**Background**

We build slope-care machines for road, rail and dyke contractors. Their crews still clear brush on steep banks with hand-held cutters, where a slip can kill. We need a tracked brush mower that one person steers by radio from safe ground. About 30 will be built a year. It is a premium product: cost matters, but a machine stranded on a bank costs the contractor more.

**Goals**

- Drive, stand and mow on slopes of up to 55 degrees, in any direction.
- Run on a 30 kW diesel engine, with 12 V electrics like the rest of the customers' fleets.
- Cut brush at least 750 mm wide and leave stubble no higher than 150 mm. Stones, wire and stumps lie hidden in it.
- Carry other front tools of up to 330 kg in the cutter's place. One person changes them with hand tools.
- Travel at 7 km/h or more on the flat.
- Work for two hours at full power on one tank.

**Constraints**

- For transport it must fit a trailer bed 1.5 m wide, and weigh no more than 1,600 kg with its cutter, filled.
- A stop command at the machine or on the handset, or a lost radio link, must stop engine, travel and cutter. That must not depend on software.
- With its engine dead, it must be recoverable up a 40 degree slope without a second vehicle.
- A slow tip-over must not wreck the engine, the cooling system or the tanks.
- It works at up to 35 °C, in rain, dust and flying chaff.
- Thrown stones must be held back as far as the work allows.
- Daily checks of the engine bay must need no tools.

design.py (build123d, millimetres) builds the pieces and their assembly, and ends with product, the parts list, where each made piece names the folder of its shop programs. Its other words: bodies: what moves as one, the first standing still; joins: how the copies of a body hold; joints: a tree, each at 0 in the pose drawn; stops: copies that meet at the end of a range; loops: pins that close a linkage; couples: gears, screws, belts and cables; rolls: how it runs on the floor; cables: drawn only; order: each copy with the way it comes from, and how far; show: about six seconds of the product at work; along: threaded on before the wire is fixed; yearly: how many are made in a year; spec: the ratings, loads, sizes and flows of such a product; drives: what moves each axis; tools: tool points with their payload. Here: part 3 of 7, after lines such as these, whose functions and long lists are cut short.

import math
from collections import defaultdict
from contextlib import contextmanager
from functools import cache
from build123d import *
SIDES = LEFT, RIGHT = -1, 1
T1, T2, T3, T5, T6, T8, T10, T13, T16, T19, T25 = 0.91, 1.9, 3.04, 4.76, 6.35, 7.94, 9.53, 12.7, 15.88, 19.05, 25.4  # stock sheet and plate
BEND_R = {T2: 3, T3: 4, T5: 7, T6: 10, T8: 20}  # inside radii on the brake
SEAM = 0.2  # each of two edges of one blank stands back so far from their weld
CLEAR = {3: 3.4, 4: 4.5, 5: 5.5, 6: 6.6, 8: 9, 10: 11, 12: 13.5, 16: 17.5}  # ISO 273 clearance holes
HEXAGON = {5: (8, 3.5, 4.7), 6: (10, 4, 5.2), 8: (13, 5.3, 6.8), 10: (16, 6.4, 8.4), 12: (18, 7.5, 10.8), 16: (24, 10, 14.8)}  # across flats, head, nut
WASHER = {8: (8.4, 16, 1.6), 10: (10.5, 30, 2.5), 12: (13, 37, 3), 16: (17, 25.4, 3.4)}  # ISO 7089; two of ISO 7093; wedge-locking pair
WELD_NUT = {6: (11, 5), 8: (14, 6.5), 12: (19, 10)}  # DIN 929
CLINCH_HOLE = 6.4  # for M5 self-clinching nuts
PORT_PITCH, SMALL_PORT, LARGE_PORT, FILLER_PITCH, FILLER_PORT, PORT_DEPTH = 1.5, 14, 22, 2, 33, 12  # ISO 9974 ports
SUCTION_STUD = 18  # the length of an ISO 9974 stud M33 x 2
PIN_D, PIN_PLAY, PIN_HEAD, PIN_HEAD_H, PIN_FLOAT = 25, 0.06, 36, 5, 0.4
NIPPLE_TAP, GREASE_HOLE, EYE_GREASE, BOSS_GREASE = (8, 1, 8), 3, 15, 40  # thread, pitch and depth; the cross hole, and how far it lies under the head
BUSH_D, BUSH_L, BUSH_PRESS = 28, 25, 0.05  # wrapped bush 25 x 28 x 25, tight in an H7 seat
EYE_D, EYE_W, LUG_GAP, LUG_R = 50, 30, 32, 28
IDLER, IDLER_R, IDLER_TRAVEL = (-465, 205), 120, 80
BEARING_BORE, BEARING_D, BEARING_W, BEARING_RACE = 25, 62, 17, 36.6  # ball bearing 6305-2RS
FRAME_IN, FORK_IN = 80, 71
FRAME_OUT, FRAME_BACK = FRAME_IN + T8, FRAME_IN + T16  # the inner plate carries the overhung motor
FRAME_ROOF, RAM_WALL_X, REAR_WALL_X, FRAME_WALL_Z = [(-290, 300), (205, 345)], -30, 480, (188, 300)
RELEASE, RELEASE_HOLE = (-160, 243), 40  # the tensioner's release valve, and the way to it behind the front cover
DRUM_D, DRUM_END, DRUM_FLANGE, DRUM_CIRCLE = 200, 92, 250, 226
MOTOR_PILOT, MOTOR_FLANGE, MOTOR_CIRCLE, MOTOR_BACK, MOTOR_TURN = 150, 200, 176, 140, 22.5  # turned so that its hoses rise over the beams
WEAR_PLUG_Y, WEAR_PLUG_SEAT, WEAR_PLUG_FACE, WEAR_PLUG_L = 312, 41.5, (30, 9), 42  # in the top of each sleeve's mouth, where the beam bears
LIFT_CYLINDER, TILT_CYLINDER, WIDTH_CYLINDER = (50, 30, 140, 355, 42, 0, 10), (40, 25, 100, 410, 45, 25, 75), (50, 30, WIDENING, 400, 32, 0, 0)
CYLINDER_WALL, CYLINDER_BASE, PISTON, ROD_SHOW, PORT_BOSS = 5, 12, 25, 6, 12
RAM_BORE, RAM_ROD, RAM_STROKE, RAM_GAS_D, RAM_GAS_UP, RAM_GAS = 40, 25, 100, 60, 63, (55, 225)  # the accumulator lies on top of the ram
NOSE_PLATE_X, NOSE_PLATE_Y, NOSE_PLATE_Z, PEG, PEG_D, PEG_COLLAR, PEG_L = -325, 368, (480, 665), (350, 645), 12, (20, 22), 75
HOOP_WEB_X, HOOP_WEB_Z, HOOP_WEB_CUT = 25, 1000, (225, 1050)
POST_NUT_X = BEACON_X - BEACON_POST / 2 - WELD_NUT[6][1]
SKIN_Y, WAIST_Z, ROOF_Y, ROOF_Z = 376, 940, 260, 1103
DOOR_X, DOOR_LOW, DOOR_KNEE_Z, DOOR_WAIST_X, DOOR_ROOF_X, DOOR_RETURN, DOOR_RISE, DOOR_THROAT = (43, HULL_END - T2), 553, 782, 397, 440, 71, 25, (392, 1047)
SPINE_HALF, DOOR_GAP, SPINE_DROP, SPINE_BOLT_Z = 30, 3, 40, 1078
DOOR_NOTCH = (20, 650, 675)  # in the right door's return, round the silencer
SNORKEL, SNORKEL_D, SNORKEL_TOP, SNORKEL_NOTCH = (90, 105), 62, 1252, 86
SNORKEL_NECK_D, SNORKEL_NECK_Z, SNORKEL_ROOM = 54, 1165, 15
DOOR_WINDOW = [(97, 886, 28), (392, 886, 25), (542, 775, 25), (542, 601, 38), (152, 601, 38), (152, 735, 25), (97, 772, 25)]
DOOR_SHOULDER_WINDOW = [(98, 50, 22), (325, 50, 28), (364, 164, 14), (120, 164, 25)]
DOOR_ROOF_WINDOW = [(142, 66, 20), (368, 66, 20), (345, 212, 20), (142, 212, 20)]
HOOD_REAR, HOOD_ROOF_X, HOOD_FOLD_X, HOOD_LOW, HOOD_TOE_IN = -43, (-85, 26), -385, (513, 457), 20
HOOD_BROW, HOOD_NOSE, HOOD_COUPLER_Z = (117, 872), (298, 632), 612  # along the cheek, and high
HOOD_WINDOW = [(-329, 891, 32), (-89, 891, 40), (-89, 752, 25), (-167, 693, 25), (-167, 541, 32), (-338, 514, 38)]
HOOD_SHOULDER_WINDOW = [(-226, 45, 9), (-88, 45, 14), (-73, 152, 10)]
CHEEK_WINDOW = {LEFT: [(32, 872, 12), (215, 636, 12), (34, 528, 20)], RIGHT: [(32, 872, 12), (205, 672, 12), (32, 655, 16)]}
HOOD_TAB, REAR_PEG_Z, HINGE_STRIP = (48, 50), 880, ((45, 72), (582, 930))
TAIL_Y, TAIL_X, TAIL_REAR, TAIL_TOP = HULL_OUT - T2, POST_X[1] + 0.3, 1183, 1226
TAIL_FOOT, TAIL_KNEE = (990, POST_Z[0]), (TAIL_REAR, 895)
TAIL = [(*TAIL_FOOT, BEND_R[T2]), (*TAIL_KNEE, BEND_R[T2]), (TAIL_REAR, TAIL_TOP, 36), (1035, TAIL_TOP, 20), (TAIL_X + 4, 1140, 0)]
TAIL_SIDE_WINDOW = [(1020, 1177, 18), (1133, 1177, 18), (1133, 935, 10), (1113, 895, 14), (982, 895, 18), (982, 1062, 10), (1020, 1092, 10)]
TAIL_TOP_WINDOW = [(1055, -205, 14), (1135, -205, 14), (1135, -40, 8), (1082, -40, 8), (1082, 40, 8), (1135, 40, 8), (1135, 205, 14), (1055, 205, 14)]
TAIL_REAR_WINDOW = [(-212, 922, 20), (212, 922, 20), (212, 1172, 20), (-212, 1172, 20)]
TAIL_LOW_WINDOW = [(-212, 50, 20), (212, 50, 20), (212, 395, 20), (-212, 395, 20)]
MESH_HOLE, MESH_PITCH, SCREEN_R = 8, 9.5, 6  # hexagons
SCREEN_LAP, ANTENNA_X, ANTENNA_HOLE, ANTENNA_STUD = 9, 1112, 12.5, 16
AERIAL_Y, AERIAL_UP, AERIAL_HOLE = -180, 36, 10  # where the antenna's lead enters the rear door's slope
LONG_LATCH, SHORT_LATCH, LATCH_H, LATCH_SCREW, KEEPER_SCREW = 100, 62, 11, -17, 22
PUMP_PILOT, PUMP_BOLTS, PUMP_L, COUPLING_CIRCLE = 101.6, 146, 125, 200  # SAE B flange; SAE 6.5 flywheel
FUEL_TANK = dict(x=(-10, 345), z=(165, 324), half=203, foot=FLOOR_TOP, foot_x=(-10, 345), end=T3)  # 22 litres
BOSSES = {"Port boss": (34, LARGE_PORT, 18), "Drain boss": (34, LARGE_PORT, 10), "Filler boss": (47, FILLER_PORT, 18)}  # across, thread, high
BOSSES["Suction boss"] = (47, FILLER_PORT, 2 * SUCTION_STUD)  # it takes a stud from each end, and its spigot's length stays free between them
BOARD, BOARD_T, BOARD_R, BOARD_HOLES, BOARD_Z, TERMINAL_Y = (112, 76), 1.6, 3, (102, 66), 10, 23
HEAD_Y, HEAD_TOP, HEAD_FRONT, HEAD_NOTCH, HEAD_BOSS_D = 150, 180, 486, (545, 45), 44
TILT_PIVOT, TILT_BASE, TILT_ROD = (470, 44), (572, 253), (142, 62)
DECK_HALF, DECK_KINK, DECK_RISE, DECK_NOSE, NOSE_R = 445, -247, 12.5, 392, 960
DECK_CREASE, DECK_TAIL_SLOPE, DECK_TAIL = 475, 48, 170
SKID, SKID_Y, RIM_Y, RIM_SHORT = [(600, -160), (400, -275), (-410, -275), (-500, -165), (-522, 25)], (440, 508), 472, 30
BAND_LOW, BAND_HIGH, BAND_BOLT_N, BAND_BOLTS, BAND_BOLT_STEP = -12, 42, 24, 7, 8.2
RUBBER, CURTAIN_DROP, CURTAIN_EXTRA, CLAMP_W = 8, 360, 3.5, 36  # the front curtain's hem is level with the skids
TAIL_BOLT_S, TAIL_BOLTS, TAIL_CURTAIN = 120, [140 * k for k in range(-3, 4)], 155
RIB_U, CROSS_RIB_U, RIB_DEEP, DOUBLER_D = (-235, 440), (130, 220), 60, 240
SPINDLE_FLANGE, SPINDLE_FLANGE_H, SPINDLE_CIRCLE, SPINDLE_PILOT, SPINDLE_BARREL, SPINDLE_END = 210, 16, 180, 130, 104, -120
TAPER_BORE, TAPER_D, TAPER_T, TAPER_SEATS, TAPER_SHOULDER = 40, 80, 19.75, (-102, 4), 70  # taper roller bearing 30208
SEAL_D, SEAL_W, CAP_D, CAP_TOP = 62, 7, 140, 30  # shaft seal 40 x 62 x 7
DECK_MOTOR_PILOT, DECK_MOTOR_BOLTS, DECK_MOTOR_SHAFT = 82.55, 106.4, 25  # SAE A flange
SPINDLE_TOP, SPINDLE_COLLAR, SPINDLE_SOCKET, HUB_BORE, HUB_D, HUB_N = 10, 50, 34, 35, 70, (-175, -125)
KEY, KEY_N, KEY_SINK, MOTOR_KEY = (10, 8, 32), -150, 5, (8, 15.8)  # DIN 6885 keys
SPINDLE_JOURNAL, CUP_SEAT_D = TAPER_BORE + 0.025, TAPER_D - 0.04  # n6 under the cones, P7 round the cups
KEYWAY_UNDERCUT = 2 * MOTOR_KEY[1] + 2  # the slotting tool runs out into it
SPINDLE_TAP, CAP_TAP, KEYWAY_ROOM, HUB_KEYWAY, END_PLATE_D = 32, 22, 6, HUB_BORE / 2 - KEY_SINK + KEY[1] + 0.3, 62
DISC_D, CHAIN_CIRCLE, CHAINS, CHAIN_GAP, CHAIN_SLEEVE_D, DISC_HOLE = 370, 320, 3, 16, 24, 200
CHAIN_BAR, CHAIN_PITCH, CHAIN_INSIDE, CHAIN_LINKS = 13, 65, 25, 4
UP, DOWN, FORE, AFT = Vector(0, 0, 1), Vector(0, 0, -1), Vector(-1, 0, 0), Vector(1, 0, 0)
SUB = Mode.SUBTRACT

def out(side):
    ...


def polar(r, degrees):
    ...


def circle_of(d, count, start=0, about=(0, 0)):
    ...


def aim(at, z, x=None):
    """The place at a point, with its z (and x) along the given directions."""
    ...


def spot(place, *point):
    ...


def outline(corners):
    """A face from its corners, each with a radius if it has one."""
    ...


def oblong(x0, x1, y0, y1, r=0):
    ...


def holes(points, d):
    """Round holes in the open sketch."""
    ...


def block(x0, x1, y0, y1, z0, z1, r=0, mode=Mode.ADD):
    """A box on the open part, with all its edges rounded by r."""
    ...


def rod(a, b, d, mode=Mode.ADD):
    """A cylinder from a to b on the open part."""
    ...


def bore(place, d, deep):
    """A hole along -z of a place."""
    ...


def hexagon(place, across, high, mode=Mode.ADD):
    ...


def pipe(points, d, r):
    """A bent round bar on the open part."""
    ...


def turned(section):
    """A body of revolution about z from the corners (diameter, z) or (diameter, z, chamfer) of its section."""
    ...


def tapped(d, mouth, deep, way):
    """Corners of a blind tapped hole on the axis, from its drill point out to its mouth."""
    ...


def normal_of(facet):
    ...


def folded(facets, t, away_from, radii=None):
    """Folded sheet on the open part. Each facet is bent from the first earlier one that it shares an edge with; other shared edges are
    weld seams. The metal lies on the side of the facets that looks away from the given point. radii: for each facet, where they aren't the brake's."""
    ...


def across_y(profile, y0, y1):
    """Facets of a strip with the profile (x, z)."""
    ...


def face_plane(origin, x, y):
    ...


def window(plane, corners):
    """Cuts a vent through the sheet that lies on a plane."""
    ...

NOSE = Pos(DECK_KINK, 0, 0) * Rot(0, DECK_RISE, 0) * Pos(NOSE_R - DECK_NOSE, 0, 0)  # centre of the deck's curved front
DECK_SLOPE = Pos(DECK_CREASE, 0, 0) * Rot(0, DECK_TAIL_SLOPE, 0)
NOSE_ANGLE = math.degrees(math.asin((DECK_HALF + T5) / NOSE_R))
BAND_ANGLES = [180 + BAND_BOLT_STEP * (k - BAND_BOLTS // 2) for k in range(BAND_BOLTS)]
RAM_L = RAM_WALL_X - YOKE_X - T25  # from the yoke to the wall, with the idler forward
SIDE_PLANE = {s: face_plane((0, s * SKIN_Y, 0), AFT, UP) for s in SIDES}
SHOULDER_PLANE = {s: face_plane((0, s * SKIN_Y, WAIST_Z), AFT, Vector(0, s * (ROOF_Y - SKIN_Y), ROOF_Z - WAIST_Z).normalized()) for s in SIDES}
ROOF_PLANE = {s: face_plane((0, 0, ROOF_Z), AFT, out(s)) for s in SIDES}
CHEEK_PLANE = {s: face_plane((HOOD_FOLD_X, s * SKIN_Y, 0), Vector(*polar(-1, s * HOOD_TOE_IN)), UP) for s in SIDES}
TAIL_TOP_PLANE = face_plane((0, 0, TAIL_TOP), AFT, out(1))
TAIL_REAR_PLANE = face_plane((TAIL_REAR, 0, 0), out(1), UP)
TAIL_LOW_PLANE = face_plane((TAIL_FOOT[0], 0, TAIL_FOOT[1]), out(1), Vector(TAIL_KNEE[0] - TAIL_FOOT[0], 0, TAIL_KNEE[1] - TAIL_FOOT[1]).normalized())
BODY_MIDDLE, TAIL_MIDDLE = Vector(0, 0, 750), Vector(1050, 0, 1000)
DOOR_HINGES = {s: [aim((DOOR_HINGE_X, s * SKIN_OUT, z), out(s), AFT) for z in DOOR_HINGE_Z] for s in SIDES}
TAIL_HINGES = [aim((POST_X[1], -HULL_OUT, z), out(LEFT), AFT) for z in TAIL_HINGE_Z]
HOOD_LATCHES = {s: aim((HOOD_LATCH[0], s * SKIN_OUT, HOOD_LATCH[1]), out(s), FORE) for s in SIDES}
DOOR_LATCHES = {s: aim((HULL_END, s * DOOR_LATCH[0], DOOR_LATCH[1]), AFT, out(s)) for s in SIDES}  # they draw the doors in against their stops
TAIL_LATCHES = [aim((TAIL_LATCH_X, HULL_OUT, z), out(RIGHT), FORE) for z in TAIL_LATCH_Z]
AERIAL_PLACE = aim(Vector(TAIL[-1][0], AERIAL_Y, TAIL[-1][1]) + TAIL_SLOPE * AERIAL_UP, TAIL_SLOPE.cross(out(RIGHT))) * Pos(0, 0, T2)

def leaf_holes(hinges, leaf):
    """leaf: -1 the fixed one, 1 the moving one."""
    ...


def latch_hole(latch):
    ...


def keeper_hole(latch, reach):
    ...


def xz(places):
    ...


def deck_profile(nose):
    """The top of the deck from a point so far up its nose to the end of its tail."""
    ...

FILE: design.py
@cache
def make_deck_top():
    with BuildPart() as top:
        folded(across_y(deck_profile(DECK_NOSE + 5), -DECK_HALF, DECK_HALF), T5, (DECK_KINK, 0, 500))
        with BuildSketch(Plane(NOSE)):
            add(outline(oblong(-NOSE_R - 20, -NOSE_R + DECK_NOSE / 2, -DECK_HALF - 5, DECK_HALF + 5)))
            Circle(NOSE_R, mode=SUB)
        extrude(amount=2 * T5, both=True, mode=SUB)
        bore(Pos(), SPINDLE_PILOT + 1, T5)
        for p in circle_of(SPINDLE_CIRCLE, 8, 22.5):
            bore(Pos(*p), CLEAR[12], T5)
        for y in TAIL_BOLTS:
            bore(DECK_SLOPE * Pos(TAIL_BOLT_S, y), CLEAR[8], T5)
    return top.part


@cache
def make_deck_side():
    corner = DECK_NOSE - NOSE_R * (1 - math.cos(math.radians(NOSE_ANGLE))) - SEAM / 2
    front, kink, crease, tail = deck_profile(corner)
    rim_end = (SKID[-1][0] + 6, SKID[-1][1] + 8)
    with BuildPart() as side:
        with BuildSketch(Plane.XZ):
            add(outline([front, (*kink, 10), (*crease, 8), tail, SKID[0], *[(*p, BEND_R[T8]) for p in SKID[1:-1]], SKID[-1], rim_end]))
        extrude(amount=T5 / 2, both=True)
    return side.part


def skid(side):
    inner, outer, rim = (side * y for y in (*SKID_Y, RIM_Y))
    facets, (a, b, c) = across_y(SKID[:3], inner, outer), SKID[2:]
    end = Vector(*c) + (Vector(*b) - Vector(*c)).normalized() * RIM_SHORT  # the curtain laps the side above it
    facets += [[(a[0], inner, a[1]), (b[0], inner, b[1]), (b[0], rim, b[1]), (a[0], outer, a[1])], *across_y([b, (end.X, end.Y)], inner, rim)]
    with BuildPart() as runner:
        folded(facets, T8, (0, 0, 0))
    return runner.part


@cache
def make_left_skid():
    return skid(LEFT)


@cache
def make_right_skid():
    return skid(RIGHT)


def nose_band(r, t, low, high, half_angle):
    """A strip rolled to the deck's curved front, with its bolt holes."""
    with BuildPart() as band:
        with BuildSketch(Plane.XZ.rotated((0, 0, 180 - half_angle))):
            add(outline(oblong(r, r + t, low, high)))
        revolve(axis=Axis.Z, revolution_arc=2 * half_angle)
        for angle in BAND_ANGLES:
            rod((*polar(r - 1, angle), BAND_BOLT_N), (*polar(r + t + 1, angle), BAND_BOLT_N), CLEAR[8], SUB)
    return band.part


@cache
def make_nose_band():
    return nose_band(NOSE_R, T5, BAND_LOW, BAND_HIGH, NOSE_ANGLE)


@cache
def make_front_curtain():
    return nose_band(NOSE_R + T5, RUBBER, -CURTAIN_DROP, BAND_HIGH, NOSE_ANGLE + CURTAIN_EXTRA)


@cache
def make_front_clamp_strip():
    return nose_band(NOSE_R + T5 + RUBBER, T3, BAND_BOLT_N - CLAMP_W / 2, BAND_BOLT_N + CLAMP_W / 2, NOSE_ANGLE)


def tail_strip(reach, t, half):
    with BuildPart() as strip:
        with BuildSketch():
            add(outline(oblong(-CLAMP_W / 2, reach, -half, half, 3)))
            holes([(0, y) for y in TAIL_BOLTS], CLEAR[8])
        extrude(amount=t)
    return strip.part


@cache
def make_rear_curtain():
    return tail_strip(TAIL_CURTAIN - CLAMP_W / 2, RUBBER, RIM_Y + 4)


@cache
def make_rear_clamp_strip():
    return tail_strip(CLAMP_W / 2, T3, RIM_Y - 4)


@cache
def make_deck_rib():
    with BuildPart() as rib:
        with BuildSketch(Plane.XZ):
            add(outline([(RIB_U[0], 0), (RIB_U[1], 0), (RIB_U[1], -RIB_DEEP, 15), (RIB_U[0] + 100, -RIB_DEEP, 40), (RIB_U[0], -12)]))
        extrude(amount=T8 / 2, both=True)
    return rib.part


@cache
def make_deck_cross_rib():
    with BuildPart() as rib:  # two lie under the lugs of the tilt cylinder's rod
        with BuildSketch(Plane.YZ):
            add(outline(oblong(T8 / 2 - HEAD_Y, HEAD_Y - T8 / 2, -RIB_DEEP, 0)))
        extrude(amount=T10 / 2, both=True)
    return rib.part


@cache
def make_deck_doubler():
    with BuildPart() as ring:
        with BuildSketch():
            Circle(DOUBLER_D / 2)
            holes([(0, 0)], SPINDLE_PILOT + 0.4)
            holes(circle_of(SPINDLE_CIRCLE, 8, 22.5), 12)
        extrude(amount=-T13)
    return ring.part


@cache
def make_deck_lug():
    (u, n), heel = TILT_PIVOT, spot(DECK_SLOPE, 85, 0, 0)
    with BuildPart() as lug:
        with BuildSketch(Plane.XZ):
            add(outline([(u - 110, 0), (DECK_CREASE, 0), (heel.X, heel.Z), (u + 30, n + LUG_R, LUG_R), (u - 22, n + LUG_R, LUG_R)]))
            holes([TILT_PIVOT], PIN_D)
        extrude(amount=T10 / 2, both=True)
    return lug.part


@cache
def make_rod_lug():
    u, n = TILT_ROD
    with BuildPart() as lug:
        with BuildSketch(Plane.XZ):
            add(outline([(u - LUG_R, 0), (u + 85, 0), (u + 18, n + LUG_R, 26), (u - LUG_R, n + LUG_R, 26)]))
            holes([TILT_ROD], PIN_D)
        extrude(amount=T10 / 2, both=True)
    return lug.part


@cache
def make_spindle_housing():
    seat, seal = TAPER_SEATS[0], SPINDLE_END + 12
    with BuildPart() as housing:
        add(turned([(SEAL_D, SPINDLE_END, 1), (SPINDLE_BARREL, SPINDLE_END, 3), (SPINDLE_BARREL, -40), (SPINDLE_PILOT, -27), (SPINDLE_PILOT, 0), (SPINDLE_FLANGE, 0, 1), (SPINDLE_FLANGE, SPINDLE_FLANGE_H, 2),
                    (CUP_SEAT_D, SPINDLE_FLANGE_H, 1), (CUP_SEAT_D, seat), (TAPER_SHOULDER, seat), (TAPER_SHOULDER, seal), (SEAL_D, seal)]))
        for p in circle_of(SPINDLE_CIRCLE, 8, 22.5):
            bore(Pos(*p, SPINDLE_FLANGE_H), CLEAR[12], SPINDLE_FLANGE_H)
        for p in circle_of(DECK_MOTOR_BOLTS, 2, 90):
            add(Pos(*p) * turned([*tapped(12, SPINDLE_FLANGE_H, CAP_TAP, -1), (0, SPINDLE_FLANGE_H)]), mode=SUB)
    return housing.part


@cache
def make_bearing_cap():
    spigot, pilot = CUP_SEAT_D - 0.08, CAP_TOP - 7
    with BuildPart() as cap:  # its spigot holds the upper cup; its recess is the SAE A pilot
        add(turned([(TAPER_SHOULDER, TAPER_SEATS[1]), (spigot, TAPER_SEATS[1], 1), (spigot, SPINDLE_FLANGE_H + T1), (CAP_D, SPINDLE_FLANGE_H + T1), (CAP_D, CAP_TOP, 2),
                    (DECK_MOTOR_PILOT, CAP_TOP, 0.5), (DECK_MOTOR_PILOT, pilot), (TAPER_SHOULDER, pilot)]))
        for p in circle_of(DECK_MOTOR_BOLTS, 2, 90):
            bore(Pos(*p, CAP_TOP), CLEAR[12], CAP_TOP)
    return cap.part


@cache
def make_bearing_shim():
    with BuildPart() as shim:  # its thickness is chosen at assembly for 0.05 mm of end float; the housing is packed with grease
        with BuildSketch():
            Circle(CAP_D / 2)
            holes([(0, 0)], TAPER_D + 0.5)
            holes(circle_of(DECK_MOTOR_BOLTS, 2, 90), CLEAR[12])
        extrude(amount=T1)
    return shim.part


@cache
def make_spindle():
    low, high, end, floor = TAPER_SEATS[0] + TAPER_T, TAPER_SEATS[1] - TAPER_T, HUB_N[0] + 1, SPINDLE_TOP - SPINDLE_SOCKET
    stub = HUB_BORE - 0.07
    with BuildPart() as spindle:
        add(turned([*tapped(16, end, SPINDLE_TAP, 1), (stub, end, 1), (stub, HUB_N[1]), (SPINDLE_JOURNAL, HUB_N[1], 0.5), (SPINDLE_JOURNAL, low), (SPINDLE_COLLAR, low, 0.5), (SPINDLE_COLLAR, high, 0.5),
                    (SPINDLE_JOURNAL, high), (SPINDLE_JOURNAL, SPINDLE_TOP, 1), (DECK_MOTOR_SHAFT, SPINDLE_TOP, 0.5),
                    (DECK_MOTOR_SHAFT, floor + KEYWAY_ROOM), (KEYWAY_UNDERCUT, floor + KEYWAY_ROOM), (KEYWAY_UNDERCUT, floor), (0, floor)]))
        block(0, MOTOR_KEY[1], -MOTOR_KEY[0] / 2, MOTOR_KEY[0] / 2, floor + KEYWAY_ROOM, SPINDLE_TOP, mode=SUB)
        with BuildSketch(Plane.YZ.offset(HUB_BORE / 2 - KEY_SINK)):
            with Locations((0, KEY_N)):
                SlotOverall(KEY[2], KEY[0], rotation=90)
        extrude(amount=KEY[1], mode=SUB)
    return spindle.part


@cache
def make_rotor_hub():
    with BuildPart() as hub:
        add(turned([(HUB_BORE, HUB_N[0], 0.5), (HUB_D, HUB_N[0], 1), (HUB_D, HUB_N[1], 1), (HUB_BORE, HUB_N[1], 0.3)]))
        block(0, HUB_KEYWAY, -KEY[0] / 2, KEY[0] / 2, *HUB_N, mode=SUB)
    return hub.part


def rotor_plate(middle):
    with BuildPart() as disc:
        with BuildSketch():
            Circle(DISC_D / 2)
            holes([(0, 0)], middle)
            holes(circle_of(CHAIN_CIRCLE, CHAINS), CLEAR[16])
        extrude(amount=T10)
    return disc.part


@cache
def make_chain_disc():
    return rotor_plate(HUB_D + 0.4)


@cache
def make_chain_ring():
    return rotor_plate(DISC_HOLE)


@cache
def make_rotor_end_plate():
    with BuildPart() as plate:
        with BuildSketch():
            Circle(END_PLATE_D / 2)
            holes([(0, 0)], CLEAR[16])
        extrude(amount=T8)
    return plate.part


@cache
def make_chain_sleeve():
    return turned([(16.5, 0), (CHAIN_SLEEVE_D, 0, 0.5), (CHAIN_SLEEVE_D, CHAIN_GAP, 0.5), (16.5, CHAIN_GAP)])


# ---------------------------------------------------------------- panels

def shoulder_point(side, x, z):
    return x, side * (SKIN_Y + (ROOF_Y - SKIN_Y) * (z - WAIST_Z) / (ROOF_Z - WAIST_Z)), z


def gusset_corners(side):
    return (DOOR_WAIST_X, side * SKIN_Y, WAIST_Z), (DOOR_WAIST_X, side * (SKIN_Y - DOOR_RETURN), WAIST_Z + DOOR_RISE), shoulder_point(side, *DOOR_THROAT)


def gusset_plane(side):
    waist, waist_in, throat = (Vector(p) for p in gusset_corners(side))
    return face_plane(waist, (throat - waist).normalized(), waist_in - waist)


def gusset_place(side):
    plane = gusset_plane(side)
    return plane.location * Pos(0, 0, -math.copysign(T2 / 2, plane.z_dir.X))


@cache
def make_door_gusset():
    _, b, c = (gusset_plane(RIGHT).to_local_coords(Vector(p)) for p in gusset_corners(RIGHT))
    with BuildPart() as gusset:
        with BuildSketch():
            add(outline([(0, 0, 2), (b.X, b.Y, 2), (c.X, c.Y, 1)]))
            offset(amount=-SEAM / 2)
        extrude(amount=T2 / 2, both=True)
    return gusset.part


def return_edge(side):
    """The free edge of a door's rear return, from below."""
    x, inner, (deep, low, high) = DOOR_X[1], side * (SKIN_Y - DOOR_RETURN), DOOR_NOTCH
    return [(x, inner, DOOR_LOW)] if side == LEFT else [(x, inner + deep, DOOR_LOW), (x, inner + deep, low), (x, inner, high)]


def engine_door(side):
    (x0, x1), y, inner, middle = DOOR_X, side * SKIN_Y, side * (SKIN_Y - DOOR_RETURN), side * (SPINE_HALF + DOOR_GAP)
    foot, knee, front, knee_in = (x1, y, DOOR_LOW), (x1, y, DOOR_KNEE_Z), (x0, y, WAIST_Z), (x1, inner, DOOR_KNEE_Z + DOOR_RISE)
    waist, waist_in, throat = gusset_corners(side)
    eave_front, eave_rear = shoulder_point(side, x0, ROOF_Z), shoulder_point(side, DOOR_ROOF_X, ROOF_Z)
    flank, shoulder = [(x0, y, DOOR_LOW), foot, knee, waist, front], [front, waist, throat, eave_rear, eave_front]
    returns = [[knee, knee_in, waist_in, waist], [foot, *return_edge(side), knee_in, knee]]
    with BuildPart() as door:
        folded([flank, *returns, shoulder, [eave_front, eave_rear, (DOOR_ROOF_X, middle, ROOF_Z), (x0, middle, ROOF_Z)]], T2, BODY_MIDDLE)
        window(SIDE_PLANE[side], DOOR_WINDOW)
        window(SHOULDER_PLANE[side], DOOR_SHOULDER_WINDOW)
        window(ROOF_PLANE[side], DOOR_ROOF_WINDOW)
        if side == RIGHT:
            (x, y), half = SNORKEL, SNORKEL_NOTCH / 2
            window(ROOF_PLANE[side], oblong(x0 - half, x + SNORKEL_NECK_D / 2 + SNORKEL_ROOM, y - half, y + half, 30))
        for place in leaf_holes(DOOR_HINGES[side], 1):
            bore(place, CLEAR[5], T2)
        bore(keeper_hole(DOOR_LATCHES[side], SHORT_LATCH), CLINCH_HOLE, T2)
    return door.part


@cache
def make_hinge_strip():
    with BuildPart() as strip:  # carries the hinges' moment up to the door's fold
        with BuildSketch(Plane.XZ):
            add(outline(oblong(*HINGE_STRIP[0], *HINGE_STRIP[1], 3)))
            holes(xz(leaf_holes(DOOR_HINGES[RIGHT], 1)), 5)
        extrude(amount=T6 / 2, both=True)
    return strip.part


@cache
def make_left_door():
    return engine_door(LEFT)


@cache
def make_right_door():
    return engine_door(RIGHT)


@cache
def make_top_cover():
    x0, x1 = HOOP_WEB_X + T5 / 2 + T2, POST_NUT_X - T2
    with BuildPart() as cover:
        folded(across_y([(x0, ROOF_Z - SPINE_DROP), (x0, ROOF_Z), (x1, ROOF_Z), (x1, ROOF_Z - SPINE_DROP)], -SPINE_HALF, SPINE_HALF), T2, (x1, 0, ROOF_Z))
        rod((x0 - T2, 0, SPINE_BOLT_Z), (x1 + T2, 0, SPINE_BOLT_Z), CLEAR[6], SUB)
    return cover.part


def cheek_point(side, a, z):
    return tuple(CHEEK_PLANE[side].from_local_coords((a, z)))

@cache
def make_hood_crown():
    rows = [[shoulder_point(s, HOOD_ROOF_X[1], ROOF_Z), shoulder_point(s, HOOD_ROOF_X[0], ROOF_Z), cheek_point(s, 0, WAIST_Z), cheek_point(s, *HOOD_BROW), cheek_point(s, *HOOD_NOSE)] for s in SIDES]
    left, right = ([(x, y - s * SEAM / 2, z) for x, y, z in row] for row, s in zip(rows, SIDES))
    with BuildPart() as crown:
        folded([[left[k], left[k + 1], right[k + 1], right[k]] for k in range(4)], T2, BODY_MIDDLE)
    return crown.part


def hood_side(side):
    y = side * SKIN_Y
    top, fold_low = cheek_point(side, 0, WAIST_Z), cheek_point(side, 0, HOOD_LOW[1])
    notch = cheek_point(side, 0, HOOD_COUPLER_Z)
    flank = [(HOOD_REAR, y, HOOD_LOW[0]), (HOOD_REAR, y, WAIST_Z), top] + ([fold_low] if side == LEFT else [notch, (HOOD_FOLD_X + 8, y, HOOD_COUPLER_Z - 12), (HOOD_FOLD_X + 8, y, HOOD_LOW[1])])
    shoulder = [(HOOD_REAR, y, WAIST_Z), shoulder_point(side, HOOD_REAR, ROOF_Z), shoulder_point(side, HOOD_ROOF_X[0], ROOF_Z), top]
    cheek = [top, cheek_point(side, *HOOD_BROW), cheek_point(side, *HOOD_NOSE), fold_low if side == LEFT else notch]
    with BuildPart() as panel:
        folded([flank, shoulder, cheek], T2, BODY_MIDDLE)
        window(SIDE_PLANE[side], HOOD_WINDOW)
        window(SHOULDER_PLANE[side], HOOD_SHOULDER_WINDOW)
        window(CHEEK_PLANE[side], CHEEK_WINDOW[side])
        bore(keeper_hole(HOOD_LATCHES[side], LONG_LATCH), CLINCH_HOLE, T2)
    return panel.part


@cache
def make_left_hood_side():
    return hood_side(LEFT)


@cache
def make_right_hood_side():
    return hood_side(RIGHT)


@cache
def make_hood_tab():
    (wide, high), (y, z) = HOOD_TAB, PEG
    with BuildPart() as tab:
        with BuildSketch(Plane.YZ):
            add(outline([(SKIN_Y, z - high / 2), (SKIN_Y, z + high / 2), (SKIN_Y - wide, z + high / 2, 15), (SKIN_Y - wide, z - high / 2, 15)]))
            holes([PEG], PEG_D + 0.5)
        extrude(amount=T3 / 2, both=True)
    return tab.part


@cache
def make_rear_door_wrap():
    with BuildPart() as wrap:
        folded(across_y(TAIL, -TAIL_Y, TAIL_Y), T2, TAIL_MIDDLE, [r for _, _, r in TAIL])
        window(TAIL_TOP_PLANE, TAIL_TOP_WINDOW)
        window(TAIL_REAR_PLANE, TAIL_REAR_WINDOW)
        window(TAIL_LOW_PLANE, TAIL_LOW_WINDOW)
        bore(Pos(ANTENNA_X, 0, TAIL_TOP + T2), ANTENNA_HOLE, T2)
        bore(AERIAL_PLACE, AERIAL_HOLE, T2)
    return wrap.part


def rear_door_side(screws):
    with BuildPart() as side:
        with BuildSketch(Plane.XZ):
            add(outline([(TAIL_X + T2, TAIL_FOOT[1]), *TAIL[:-1], (TAIL_X + T2, TAIL[-1][1] - 2)]))
            offset(amount=T2)
            add(outline(TAIL_SIDE_WINDOW), mode=SUB)
            holes(xz(screws), CLINCH_HOLE)
        extrude(amount=T2 / 2, both=True)
    return side.part


@cache
def make_left_rear_door_side():
    return rear_door_side(leaf_holes(TAIL_HINGES, 1))


@cache
def make_right_rear_door_side():
    return rear_door_side([latch_hole(latch) for latch in TAIL_LATCHES])


def screen_rim(opening):
    """Corners of a screen that laps its opening all round."""
    points = [Vector(c[0], c[1]) for c in opening]
    sense, corners = normal_of(points).Z, []
    for k, (p, corner) in enumerate(zip(points, opening)):
        a, b = ((q - r).normalized().cross(UP) * sense for q, r in ((p, points[k - 1]), (points[(k + 1) % len(points)], p)))
        at = p + (a + b) * (SCREEN_LAP / (1 + a.dot(b)))
        corners.append((at.X, at.Y, corner[2] + SCREEN_LAP if a.cross(b).Z * sense > 0 else max(corner[2] - SCREEN_LAP, SCREEN_R)))
    return corners


def perforation(opening):
    """Upright runs (x, first y, count) of the holes whose centres lie in an opening."""
    face, step, runs = outline(opening), MESH_PITCH * math.sin(math.pi / 3), []
    box, rim = face.bounding_box(), [p for edge in face.outer_wire().order_edges() for p in (edge @ (k / 6) for k in range(6))]
    for column in range(math.ceil(box.min.X / step + 0.1), math.floor(box.max.X / step - 0.1) + 1):
        x, shift = column * step, column % 2 / 2
        cuts = sorted(a.Y + (b.Y - a.Y) * (x - a.X) / (b.X - a.X) for a, b in zip(rim, rim[1:] + rim[:1]) if (a.X < x) != (b.X < x))
        for low, high in zip(cuts[::2], cuts[1::2]):
            first, last = math.ceil(low / MESH_PITCH - shift), math.floor(high / MESH_PITCH - shift)
            runs += [(x, (first + shift) * MESH_PITCH, last - first + 1)] * (last >= first)
    return runs


def screen(opening):
    corners = circle_of(MESH_HOLE / math.cos(math.pi / 6), 6)
    cells = [Wire.make_polygon([(x + a, y + k * MESH_PITCH + b) for a, b in corners]) for x, y, count in perforation(opening) for k in range(count)]
    with BuildPart() as mesh:
        extrude(Face(outline(screen_rim(opening)).outer_wire(), cells), amount=T1, dir=UP, clean=False)
    return mesh.part


@cache
def make_door_screen():
    return screen(DOOR_WINDOW)


@cache
def make_door_shoulder_screen():
    return screen(DOOR_SHOULDER_WINDOW)


@cache
def make_door_roof_screen():
    return screen(DOOR_ROOF_WINDOW)


@cache
def make_hood_screen():
    return screen(HOOD_WINDOW)


@cache
def make_hood_shoulder_screen():
    return screen(HOOD_SHOULDER_WINDOW)


@cache
def make_left_cheek_screen():
    return screen(CHEEK_WINDOW[LEFT])


@cache
def make_right_cheek_screen():
    return screen(CHEEK_WINDOW[RIGHT])


@cache
def make_rear_side_screen():
    return screen(TAIL_SIDE_WINDOW)


@cache
def make_rear_top_screen():
    return screen(TAIL_TOP_WINDOW)


@cache
def make_rear_screen():
    return screen(TAIL_REAR_WINDOW)


@cache
def make_rear_low_screen():
    return screen(TAIL_LOW_WINDOW)


@cache
def make_relay_board():
    with BuildPart() as board:
        with BuildSketch():
            RectangleRounded(*BOARD, BOARD_R)
            with GridLocations(*BOARD_HOLES, 2, 2):
                Circle(3.2 / 2, mode=SUB)
        extrude(amount=BOARD_T)
    return board.part


# ---------------------------------------------------------------- bought: fasteners and bearings

def shank(d, long):
    return turned([(0, -long), (d, -long, 0.6), (d, 0), (0, 0)])


@cache
def make_bolt(d, long):
    across, high, _ = HEXAGON[d]
    with BuildPart() as bolt:
        hexagon(Pos(), across, high)
        add(turned([(0, 0), (across * 1.16, 0), (across * 1.16, high, across * 0.08), (0, high)]), mode=Mode.INTERSECT)
        add(shank(d, long))
    return bolt.part


@cache
def make_cap_screw(d, long):
    head, key = {3: (5.5, 2.5), 4: (7, 3), 6: (10, 5), 8: (13, 6), 10: (16, 8), 12: (18, 10)}[d]
    with BuildPart() as screw:
        add(turned([(0, 0), (head, 0), (head, d, d / 10), (0, d)]))
        add(shank(d, long))
        hexagon(Pos(0, 0, 0.45 * d), key, d, SUB)
    return screw.part


@cache
def make_countersunk_screw(d, long):
    with BuildPart() as screw:
        add(turned([(0, -long), (d, -long, 0.6), (d, -0.62 * d), (2.24 * d, 0), (0, 0)]))
        hexagon(Pos(0, 0, -0.44 * d), 0.6 * d, d, SUB)
    return screw.part


@cache
def make_nut(d):
    across, _, high = HEXAGON[d]
    with BuildPart() as nut:
        hexagon(Pos(), across, high)
        rod((0, 0, high), (0, 0, high + 0.3 * d), 0.9 * across)  # nylon insert
        rod((0, 0, 0), (0, 0, 2 * high), d, SUB)
    return nut.part


def ring(inside, outside, high):
    return turned([(inside, 0), (outside, 0), (outside, high), (inside, high)])


@cache
def make_weld_nut(d):
    across, high = WELD_NUT[d]
    with BuildPart() as nut:
        hexagon(Pos(), across, high)
        bore(Pos(0, 0, high), d, high)
    return nut.part


@cache
def make_clinch_nut():
    return turned([(5, -0.9), (CLINCH_HOLE, -0.9), (CLINCH_HOLE, 0), (8.7, 0), (8.7, 2), (5, 2)])


@cache
def make_clinch_stud():
    return turned([(0, 0), (5, 0), (5, 18, 0.6), (0, 18)])


@cache
def make_grease_nipple():
    with BuildPart() as nipple:
        add(turned([(0, -5.5), (NIPPLE_TAP[0], -5.5, 0.6), (NIPPLE_TAP[0], 1), (5, 4), (5, 6), (6.5, 7), (6.5, 8), (3.5, 10.5), (0, 10.5)]))
        hexagon(Pos(), 9, 3)
    return nipple.part


@cache
def make_washer(d):
    return ring(*WASHER[d])


@cache
def make_wheel_bearing_inner_ring():
    return ring(BEARING_BORE, BEARING_RACE, BEARING_W)


@cache
def make_wheel_bearing_outer_ring():
    return turned([(BEARING_RACE + 0.2, 0.3), (BEARING_D - 7, 0.3), (BEARING_D - 7, 0), (BEARING_D, 0, 0.5), (BEARING_D, BEARING_W, 0.5), (BEARING_D - 7, BEARING_W), (BEARING_D - 7, BEARING_W - 0.3), (BEARING_RACE + 0.2, BEARING_W - 0.3)])


@cache
def make_pivot_bush():
    return ring(PIN_D, BUSH_D + BUSH_PRESS, BUSH_L)


@cache
def make_taper_bearing_cup():
    return turned([(64.7, 0), (TAPER_D, 0, 1.5), (TAPER_D, 16), (72.6, 16)])


@cache
def make_taper_bearing_cone():
    return turned([(TAPER_BORE, 1.75), (54, 1.75), (65.6, 2.5), (72, 15.5), (58, 17), (58, TAPER_T), (TAPER_BORE, TAPER_T, 1.5)])  # with its rollers and cage


@cache
def make_spindle_seal():
    return turned([(TAPER_BORE, 0), (SEAL_D, 0), (SEAL_D, SEAL_W, 0.5), (SEAL_D - 4, SEAL_W), (SEAL_D - 4, 2), (TAPER_BORE + 5, 2), (TAPER_BORE + 5, SEAL_W - 1), (TAPER_BORE, SEAL_W - 1)])


@cache
def make_rotor_key():
    with BuildPart() as key:
        with BuildSketch(Plane.YZ):
            SlotOverall(KEY[2], KEY[0], rotation=90)
        extrude(amount=KEY[1])
    return key.part


@cache
def make_flail_chain():
    with BuildPart() as chain:
        for k in range(CHAIN_LINKS):
            link = Pos((k + 0.5) * (CHAIN_PITCH + 0.3) - CHAIN_INSIDE / 2, 0, 0) * Rot(90 * k, 0, 0)
            path = Wire((link * outline(oblong(-(CHAIN_PITCH + CHAIN_BAR) / 2, (CHAIN_PITCH + CHAIN_BAR) / 2, -(CHAIN_INSIDE + CHAIN_BAR) / 2, (CHAIN_INSIDE + CHAIN_BAR) / 2, (CHAIN_INSIDE + CHAIN_BAR) / 2 - 0.5))).edges())
            add(Solid.sweep(Face(Wire.make_circle(CHAIN_BAR / 2, Plane(origin=path @ 0, z_dir=path % 0))), path))
    return chain.part


# ---------------------------------------------------------------- bought: hydraulics

def boss(place, d, high, hole=0):
    """A round boss that ends at a place, with a port in it."""
    rod(place.position, spot(place, 0, 0, -high), d)
    if hole:
        bore(place, hole, PORT_DEPTH)


def cylinder_ports(size):
    bore_d, _, stroke, _, neck, *stop_tubes = size
    roll = Rot(-90 * (size == WIDTH_CYLINDER), 0, 0)  # these have their ports in line with the pins
    return [roll * Pos(x, 0, bore_d / 2 + CYLINDER_WALL + PORT_BOSS) for x in (neck + CYLINDER_BASE + 4, neck + CYLINDER_BASE + PISTON + stroke + sum(stop_tubes))]


def eye(x, way, neck):
    rod((x, -EYE_W / 2, 0), (x, EYE_W / 2, 0), EYE_D)
    block(*sorted((x, x + way * (neck + 1))), -12, 12, -15, 15)
    rod((x, -EYE_W / 2, 0), (x, EYE_W / 2, 0), PIN_D + 0.1, SUB)


def barrel(size):
    """The base pin lies along y, the rod points to +x and the ports to +z."""
    bore_d, rod_d, stroke, closed, neck, stop, _ = size
    front, floor = closed - stop - neck - ROD_SHOW, neck + CYLINDER_BASE + stop
    with BuildPart() as tube:
        add(Rot(0, 90, 0) * turned([(0, neck), (bore_d + 2 * CYLINDER_WALL, neck, 3), (bore_d + 2 * CYLINDER_WALL, front, 2), (0, front)]))
        eye(0, 1, neck)
        for port in cylinder_ports(size):
            boss(port, SMALL_PORT + 8, PORT_BOSS + 4, SMALL_PORT)
        rod((floor, 0, 0), (floor + PISTON + stroke, 0, 0), bore_d, SUB)
        rod((floor, 0, 0), (front, 0, 0), rod_d + 0.1, SUB)
    return tube.part


def piston_rod(size):
    """Drawn closed."""
    bore_d, rod_d, _, closed, neck, stop, _ = size
    floor = neck + CYLINDER_BASE + stop
    with BuildPart() as ram:
        rod((floor, 0, 0), (floor + PISTON, 0, 0), bore_d - 0.1)
        rod((floor, 0, 0), (closed - EYE_D / 2 + 4, 0, 0), rod_d)
        eye(closed, -1, EYE_D / 2)
    return ram.part


@cache
def make_lift_barrel():
    return barrel(LIFT_CYLINDER)


@cache
def make_lift_rod():
    return piston_rod(LIFT_CYLINDER)


@cache
def make_tilt_barrel():
    return barrel(TILT_CYLINDER)


@cache
def make_tilt_rod():
    return piston_rod(TILT_CYLINDER)


@cache
def make_width_barrel():
    return barrel(WIDTH_CYLINDER)


@cache
def make_width_rod():
    return piston_rod(WIDTH_CYLINDER)


RAM_FLOOR, RAM_PORT, RAM_BASE_HOLE, RAM_ROD_HOLE = 30, Pos(0, 0, 22) * Rot(0, 90, 0) * Pos(0, 0, 40), Rot(180, 0, 0), Pos(0, 0, RAM_L)
RAM_BLOCK_HALF = 34
RAM_RELEASES = {s: aim((RELEASE[1] - IDLER[1], s * RAM_BLOCK_HALF, RAM_WALL_X - RELEASE[0]), out(s)) for s in SIDES}  # the valve goes in the outer one, a plug in the inner


@cache
def make_tension_barrel():
    front = RAM_L - IDLER_TRAVEL - ROD_SHOW
    with BuildPart() as tube:
        add(turned([(0, 0), (RAM_BORE + 10, 0, 1), (RAM_BORE + 10, front, 2), (RAM_ROD + 0.1, front), (RAM_ROD + 0.1, RAM_FLOOR + PISTON + RAM_STROKE), (RAM_BORE, RAM_FLOOR + PISTON + RAM_STROKE), (RAM_BORE, RAM_FLOOR), (0, RAM_FLOOR)]))
        boss(RAM_PORT, SMALL_PORT + 8, 18, SMALL_PORT)
        add(Pos(RAM_GAS_UP, 0) * turned([(0, RAM_GAS[0]), (RAM_GAS_D, RAM_GAS[0], 6), (RAM_GAS_D, RAM_GAS[1], 6), (0, RAM_GAS[1])]))
        block(RAM_BORE / 2 + 2, RAM_GAS_UP - 8, -RAM_BLOCK_HALF, RAM_BLOCK_HALF, RAM_GAS[0] + 8, RAM_GAS[0] + 92)  # check valve and relief, and the way round them
        for port in RAM_RELEASES.values():
            bore(port, SMALL_PORT, PORT_DEPTH + 1)
        bore(RAM_BASE_HOLE, 12, 20)
    return tube.part


@cache
def make_tension_rod():
    start = RAM_FLOOR + IDLER_TRAVEL
    return turned([(0, start), (RAM_BORE - 0.1, start), (RAM_BORE - 0.1, start + PISTON), (RAM_ROD, start + PISTON), (RAM_ROD, RAM_L, 1), (12, RAM_L), (12, RAM_L - 20), (0, RAM_L - 20)])


@cache
def make_release_valve():
    with BuildPart() as valve:  # half a turn of its screw lets the ram's oil back into the feed hose, and the idler can be pushed back
        add(screwed_on(SMALL_PORT, [(10, 0), (10, 20), (0, 20)]))
        hexagon(Pos(), 19, 12)
        hexagon(Pos(0, 0, 18), 13, 10)
    return valve.part


@cache
def make_port_plug():
    with BuildPart() as plug:
        add(screwed_on(SMALL_PORT, [(19, 0), (19, 3, 0.5), (0, 3)]))
        hexagon(Pos(0, 0, -2), 6, 6, SUB)
    return plug.part


@cache
def make_wear_plug():
    d, long = WEAR_PLUG_FACE
    with BuildPart() as plug:  # screwed down on the beam until the frame no longer rocks
        add(turned([(0, 0), (d, 0, 1.5), (d, long), (FILLER_PORT, long, 1), (FILLER_PORT, WEAR_PLUG_L, 1), (0, WEAR_PLUG_L)]))
        hexagon(Pos(0, 0, WEAR_PLUG_L), 19, 8)
    return plug.part


@cache
def make_wear_plug_nut():
    return stud_nut(FILLER_PORT)


NIPPLE_H, COUPLER_L, COUPLER_TAIL = 34, {"Tool coupler": 185, "Drain coupler": 120, "Tilt coupler": 100}, 34
ELBOW = {SMALL_PORT: (10, 32, 46, 17), LARGE_PORT: (17, 50, 74, 28), FILLER_PORT: (30, 66, 104, 42)}  # pipe, height, reach, ferrule
PIPE_ELBOW = (12, 26, 28, 14)
HOSE_ENDS = {"Small hose end": ELBOW[SMALL_PORT], "Large hose end": ELBOW[LARGE_PORT], "Suction hose end": ELBOW[FILLER_PORT], "Pipe elbow": PIPE_ELBOW}


def elbow(port):
    """Swept 90 degree hose end; its swivel nut goes on an adapter that is screwed in first. The hose leaves along +x."""
    d, high, reach, ferrule = ELBOW[port]
    with BuildPart() as fitting:
        rod((0, 0, -SUCTION_STUD if port == FILLER_PORT else 1 - PORT_DEPTH), (0, 0, 0), port)
        hexagon(Pos(), port + 5, 6)
        hexagon(Pos(0, 0, 7), d + 7, 8)
        pipe([(0, 0, 5), (0, 0, high), (reach, 0, high)], d, 1.5 * d)
        rod((reach - 1.4 * ferrule, 0, high), (reach, 0, high), ferrule)
    return fitting.part


@cache
def make_small_hose_end():
    return elbow(SMALL_PORT)


@cache
def make_large_hose_end():
    return elbow(LARGE_PORT)


@cache
def make_suction_hose_end():
    return elbow(FILLER_PORT)


@cache
def make_pipe_elbow():
    d, high, reach, nut = PIPE_ELBOW
    with BuildPart() as fitting:
        rod((0, 0, 1 - PORT_DEPTH), (0, 0, high - d), SMALL_PORT)
        hexagon(Pos(), SMALL_PORT + 5, 7)
        block(-d / 2, reach - d, -d / 2, d / 2, high - d - 1, high + d / 2, 2)
        hexagon(aim((reach, 0, high), FORE, UP), nut + 3, d + 1)
    return fitting.part


@cache
def make_suction_strainer():
    with BuildPart() as strainer:
        add(turned([(0, -SUCTION_STUD), (FILLER_PORT, -SUCTION_STUD, 1), (FILLER_PORT, 0), (40, 0), (40, 12), (56, 12, 2), (56, 150, 2), (0, 150)]))
        hexagon(Pos(), 41, 12)
    return strainer.part


BANJO, BANJO_H, PICKUP_TOP = aim((32, 0, 19), AFT), 29, 50


def fuel_pickup(onward):
    """A dip pipe under a banjo. A float in its strainer shuts it when it lies dry, so that the other one draws no air."""
    reach = BOSSES["Port boss"][2] + FUEL_TANK["z"][1] - FUEL_TANK["z"][0] - T3 - 2
    with BuildPart() as pickup:
        add(turned([(0, -reach), (18, -reach, 2), (18, 30 - reach, 2), (10, 30 - reach), (10, 1 - PORT_DEPTH), (LARGE_PORT, 1 - PORT_DEPTH, 1), (LARGE_PORT, 0), (24, 0), (24, BANJO_H, 2), (0, BANJO_H)]))
        hexagon(Pos(), LARGE_PORT + 5, 9)
        for tail in [BANJO] + [Pos(0, 0, PICKUP_TOP)] * onward:
            boss(tail, 15, 25)
            bore(tail, 6, 20)
    return pickup.part


@cache
def make_fuel_pickup():
    return fuel_pickup(True)


@cache
def make_front_fuel_pickup():
    return fuel_pickup(False)


@cache
def make_hose_nipple():
    with BuildPart() as nipple:
        add(turned([(6, 1 - PORT_DEPTH), (LARGE_PORT, 1 - PORT_DEPTH, 1), (LARGE_PORT, 0), (15, 0), (15, NIPPLE_H), (6, NIPPLE_H)]))
        hexagon(Pos(), LARGE_PORT + 5, 9)
        bore(Pos(0, 0, 9), 6, 9)
    return nipple.part


def coupler(d, body, long):
    """Flat-face coupler pair with its hose ferrule, on a bulkhead stud."""
    with BuildPart() as pair:
        add(turned([(0, -COUPLER_TAIL), (d, -COUPLER_TAIL, 1), (d, 0), (body - 6, 0), (body - 6, 0.16 * long), (body, 0.16 * long, 1), (body, 0.5 * long, 2), (body - 8, 0.5 * long), (body - 8, 0.74 * long), (body - 10, 0.74 * long), (body - 10, long, 1), (0, long)]))
        for z in (0, 0.53 * long, 0.66 * long):
            hexagon(Pos(0, 0, z), body - 5, 0.09 * long)
    return pair.part


def stud_nut(d):
    with BuildPart() as nut:
        hexagon(Pos(), d + 8, 7)
        bore(Pos(0, 0, 7), d, 7)
    return nut.part


@cache
def make_tool_coupler():
    return coupler(26, 42, COUPLER_L["Tool coupler"])


@cache
def make_tool_coupler_nut():
    return stud_nut(26)


@cache
def make_drain_coupler():
    return coupler(16, 28, COUPLER_L["Drain coupler"])


@cache
def make_drain_coupler_nut():
    return stud_nut(16)


@cache
def make_tilt_coupler():
    return coupler(SMALL_PORT, 26, COUPLER_L["Tilt coupler"])


@cache
def make_tilt_coupler_nut():
    return stud_nut(SMALL_PORT)


# The track motor's z points out through the track, and its x the way that its hoses leave
MOTOR_HOLES = [Pos(*p, -FRAME_IN) * Rot(180, 0, 0) for p in circle_of(MOTOR_CIRCLE, 8, 22.5)]
DRUM_HOLES = [Pos(*p, -T25 / 2) for p in circle_of(DRUM_CIRCLE, 8)]
MOTOR_PORTS = {name: Pos(x, y, -MOTOR_BACK) * Rot(180, 0, 0) for name, x, y in (("A", -15, 46), ("B", -15, -46), ("drain", 42, 20), ("brake", 42, -20))}
MOTOR_PICKUP = aim((-38, 0, -MOTOR_BACK - 12), AFT)


@cache
def make_track_motor_case():
    with BuildPart() as case:
        add(turned([(0, -MOTOR_BACK + 4), (MOTOR_PILOT - 10, -MOTOR_BACK + 4, 4), (MOTOR_PILOT - 10, -FRAME_OUT - 6), (MOTOR_PILOT, -FRAME_OUT - 6, 1), (MOTOR_PILOT, -FRAME_IN), (MOTOR_FLANGE, -FRAME_IN, 1), (MOTOR_FLANGE, -58, 2),
                    (170, -58), (170, -36), (120, -36), (120, 40, 2), (0, 40)]))
        for hole in MOTOR_HOLES:
            bore(hole, 12, 20)
        for name, port in MOTOR_PORTS.items():
            size = LARGE_PORT if name in "AB" else SMALL_PORT
            boss(port, size + 8, 5, size)
        block(-60, MOTOR_PICKUP.position.X, -9, 9, -MOTOR_BACK - 20, -MOTOR_BACK + 5, 2)
        hexagon(aim((-46, 28, -MOTOR_BACK + 5), DOWN), 17, 20)  # the tow bypass: opened, it joins A and B
    return case.part


@cache
def make_track_motor_drum():
    with BuildPart() as drum:
        add(turned([(120.1, -35.8), (DRUM_FLANGE, -35.8, 2), (DRUM_FLANGE, -T25 / 2, 1), (DRUM_D - 0.4, -T25 / 2), (DRUM_D - 0.4, DRUM_END, 8), (90, DRUM_END), (84, DRUM_END - 3), (60, DRUM_END - 3), (56, DRUM_END), (0, DRUM_END), (0, 40.2), (120.1, 40.2)]))
        for hole in DRUM_HOLES:
            bore(hole, 12, 20)
        for p in circle_of(140, 3, 90):  # oil plugs
            rod((*p, DRUM_END), (*p, DRUM_END + 2), 20)
            hexagon(Pos(*p, DRUM_END - 3), 8, 5, SUB)
    return drum.part


DECK_MOTOR_FOOT, DECK_MOTOR_TOP = CAP_TOP + 14, 180
DECK_MOTOR_PORTS = [aim((-128, s * 22, DECK_MOTOR_TOP - 24), FORE, UP) for s in SIDES]
DECK_MOTOR_DRAIN = aim((-66, -18, 62), FORE, (0, -1, 1))


@cache
def make_deck_motor_case():
    with BuildPart() as case:
        with BuildSketch(Plane.XY.offset(CAP_TOP)):
            Circle(56)
            SlotCenterToCenter(DECK_MOTOR_BOLTS, 28, rotation=90)
            holes(circle_of(DECK_MOTOR_BOLTS, 2, 90), CLEAR[12])
        extrude(amount=DECK_MOTOR_FOOT - CAP_TOP)
        rod((0, 0, CAP_TOP - 6), (0, 0, CAP_TOP), DECK_MOTOR_PILOT - 0.05)
        block(-62, 62, -42, 42, DECK_MOTOR_FOOT - 8, 112, 8)
        block(-56, 56, -39, 39, 100, 136, 5)
        block(-128, 66, -43, 43, DECK_MOTOR_TOP - 48, DECK_MOTOR_TOP, 3)  # relief and anti-cavitation valves
        hexagon(aim((-100, -43, DECK_MOTOR_TOP - 24), out(LEFT)), 27, 14)
        for port in DECK_MOTOR_PORTS:
            bore(port, LARGE_PORT, PORT_DEPTH)
        boss(DECK_MOTOR_DRAIN, SMALL_PORT + 8, 8, SMALL_PORT)
        rod((0, 0, CAP_TOP - 6), (0, 0, 60), DECK_MOTOR_SHAFT + 0.05, SUB)
        rod((0, 0, 60), (0, 0, 100), 60.1, SUB)
    return case.part


@cache
def make_deck_motor_shaft():
    end = SPINDLE_TOP - SPINDLE_SOCKET + 4
    with BuildPart() as shaft:
        add(turned([(0, end), (DECK_MOTOR_SHAFT - 0.03, end, 1), (DECK_MOTOR_SHAFT - 0.03, 60.1), (60, 60.1), (60, 99.9), (0, 99.9)]))
        block(0, MOTOR_KEY[1] - 0.3, -MOTOR_KEY[0] / 2 + 0.01, MOTOR_KEY[0] / 2 - 0.01, end + 3, SPINDLE_TOP - 1)
    return shaft.part


PUMP_X = [-16 - PUMP_L * (k + 0.5) for k in range(3)]  # tool, right track, left track
GEAR_PUMP_X = -16 - 3 * PUMP_L - 38
PUMP_PORTS = {f"{use} {line}": aim((x + dx, side * 70, -28 - (use == "left") * dx * 0.75), out(side)) for use, x, side in zip(("tool", "right", "left"), PUMP_X, (RIGHT, RIGHT, LEFT)) for line, dx in (("A", -24), ("B", 24))}
PUMP_ELBOWS = {f"{hand} {line}": toward for hand, toward in (("left", AFT), ("right", DOWN)) for line in "AB"}
PUMP_PORTS |= {"suction": aim((GEAR_PUMP_X - 44, 0, 0), FORE), "service": aim((GEAR_PUMP_X, 50, 0), out(RIGHT)), "case": aim((-30, 0, 62), UP)}
PUMP_PORTS |= {f"{use} drain": aim((x, side * 70, -28), out(side)) for use, x, side in (("left", PUMP_X[0], LEFT), ("right", PUMP_X[2] + 24, RIGHT), ("tool", PUMP_X[2] - 24, RIGHT))}
PUMP_PORTS |= {f"coil {k}": aim((x + 26, -72, 64), out(LEFT)) for k, x in enumerate(PUMP_X)}


def splines(d):
    return outline([polar(d / 2 - 1.7 * (k % 4 > 1), 360 * k / 52) for k in range(52)])  # SAE B, 13 teeth


@cache
def make_pump_stack():
    with BuildPart() as stack:
        with BuildSketch(Plane.YZ):
            Circle(62)
            SlotCenterToCenter(PUMP_BOLTS, 32)
            holes(circle_of(PUMP_BOLTS, 2), CLEAR[12])
        extrude(amount=-16)
        rod((0, 0, 0), (T10, 0, 0), PUMP_PILOT - 0.05)
        rod((-10, 0, 0), (GEAR_PUMP_X, 0, 0), 80)
        for x in PUMP_X:
            block(x - PUMP_L / 2 + 3, x + PUMP_L / 2 - 3, -60, 60, -62, 50, 12)
            block(x - 32, x + 32, -30, 30, 44, 84, 4)  # servo valve, with a coil on each side
            rod((x, -72, 64), (x, 72, 64), 32)
            block(x + 10, x + 36, -72, 66, 55, 73, 3)  # one four-pin plug for both coils
        block(GEAR_PUMP_X - 38, GEAR_PUMP_X + 34, -42, 42, -50, 50, 14)
        for name, port in PUMP_PORTS.items():
            if "coil" not in name:
                boss(port, {"suction": 46, "case": 24}.get(name, 32), 24, LARGE_PORT * (name in PUMP_ELBOWS))
        bore(PUMP_PORTS["suction"], FILLER_PORT, SUCTION_STUD + 2)
        rod((T10, 0, 0), (-30, 0, 0), 25.1, SUB)
        rod((-30, 0, 0), (-50, 0, 0), 40.1, SUB)
    return stack.part


@cache
def make_pump_shaft():
    with BuildPart() as shaft:
        rod((-49.9, 0, 0), (-30.1, 0, 0), 40)
        rod((-40, 0, 0), (T10 + 4, 0, 0), 25)
        with BuildSketch(Plane.YZ.offset(T10)):
            add(splines(21.8))
        extrude(amount=36)
    return shaft.part


FLYWHEEL_X = 42


@cache
def make_pump_coupling():
    with BuildPart() as coupling:
        rod((FLYWHEEL_X - 10, 0, 0), (FLYWHEEL_X, 0, 0), COUPLING_CIRCLE + 16)
        rod((14, 0, 0), (FLYWHEEL_X, 0, 0), 110)
        rod((8, 0, 0), (FLYWHEEL_X, 0, 0), 56)
        with BuildSketch(Plane.YZ):
            add(splines(21.9))
            with PolarLocations(COUPLING_CIRCLE / 2, 6):
                Circle(CLEAR[8] / 2)
        extrude(amount=FLYWHEEL_X, mode=SUB)
    return coupling.part


VALVE_PITCH = 36
VALVE_FACES = {-1: [(), ("left lift A", "left lift B"), (), ("tilt A", "tilt B"), (), ("right lift A", "right lift B"), ("P",)],
               1: [("left width A", "left width B"), ("left tension", "left brake"), ("T",), ("fan A", "fan B"), ("float A", "float B"), ("right tension", "right brake"), ("right width A", "right width B")]}
VALVE_PORTS = {name: aim((way * 52, VALVE_PITCH * (k - 3), z), AFT * way) for way, face in VALVE_FACES.items() for k, names in enumerate(face) for name, z in zip(names, (22, 54))}
VALVE_PORTS |= {"coils": aim((0, -140, 108), out(LEFT)), "hand pump": aim((-24, 140, 56), out(RIGHT))}
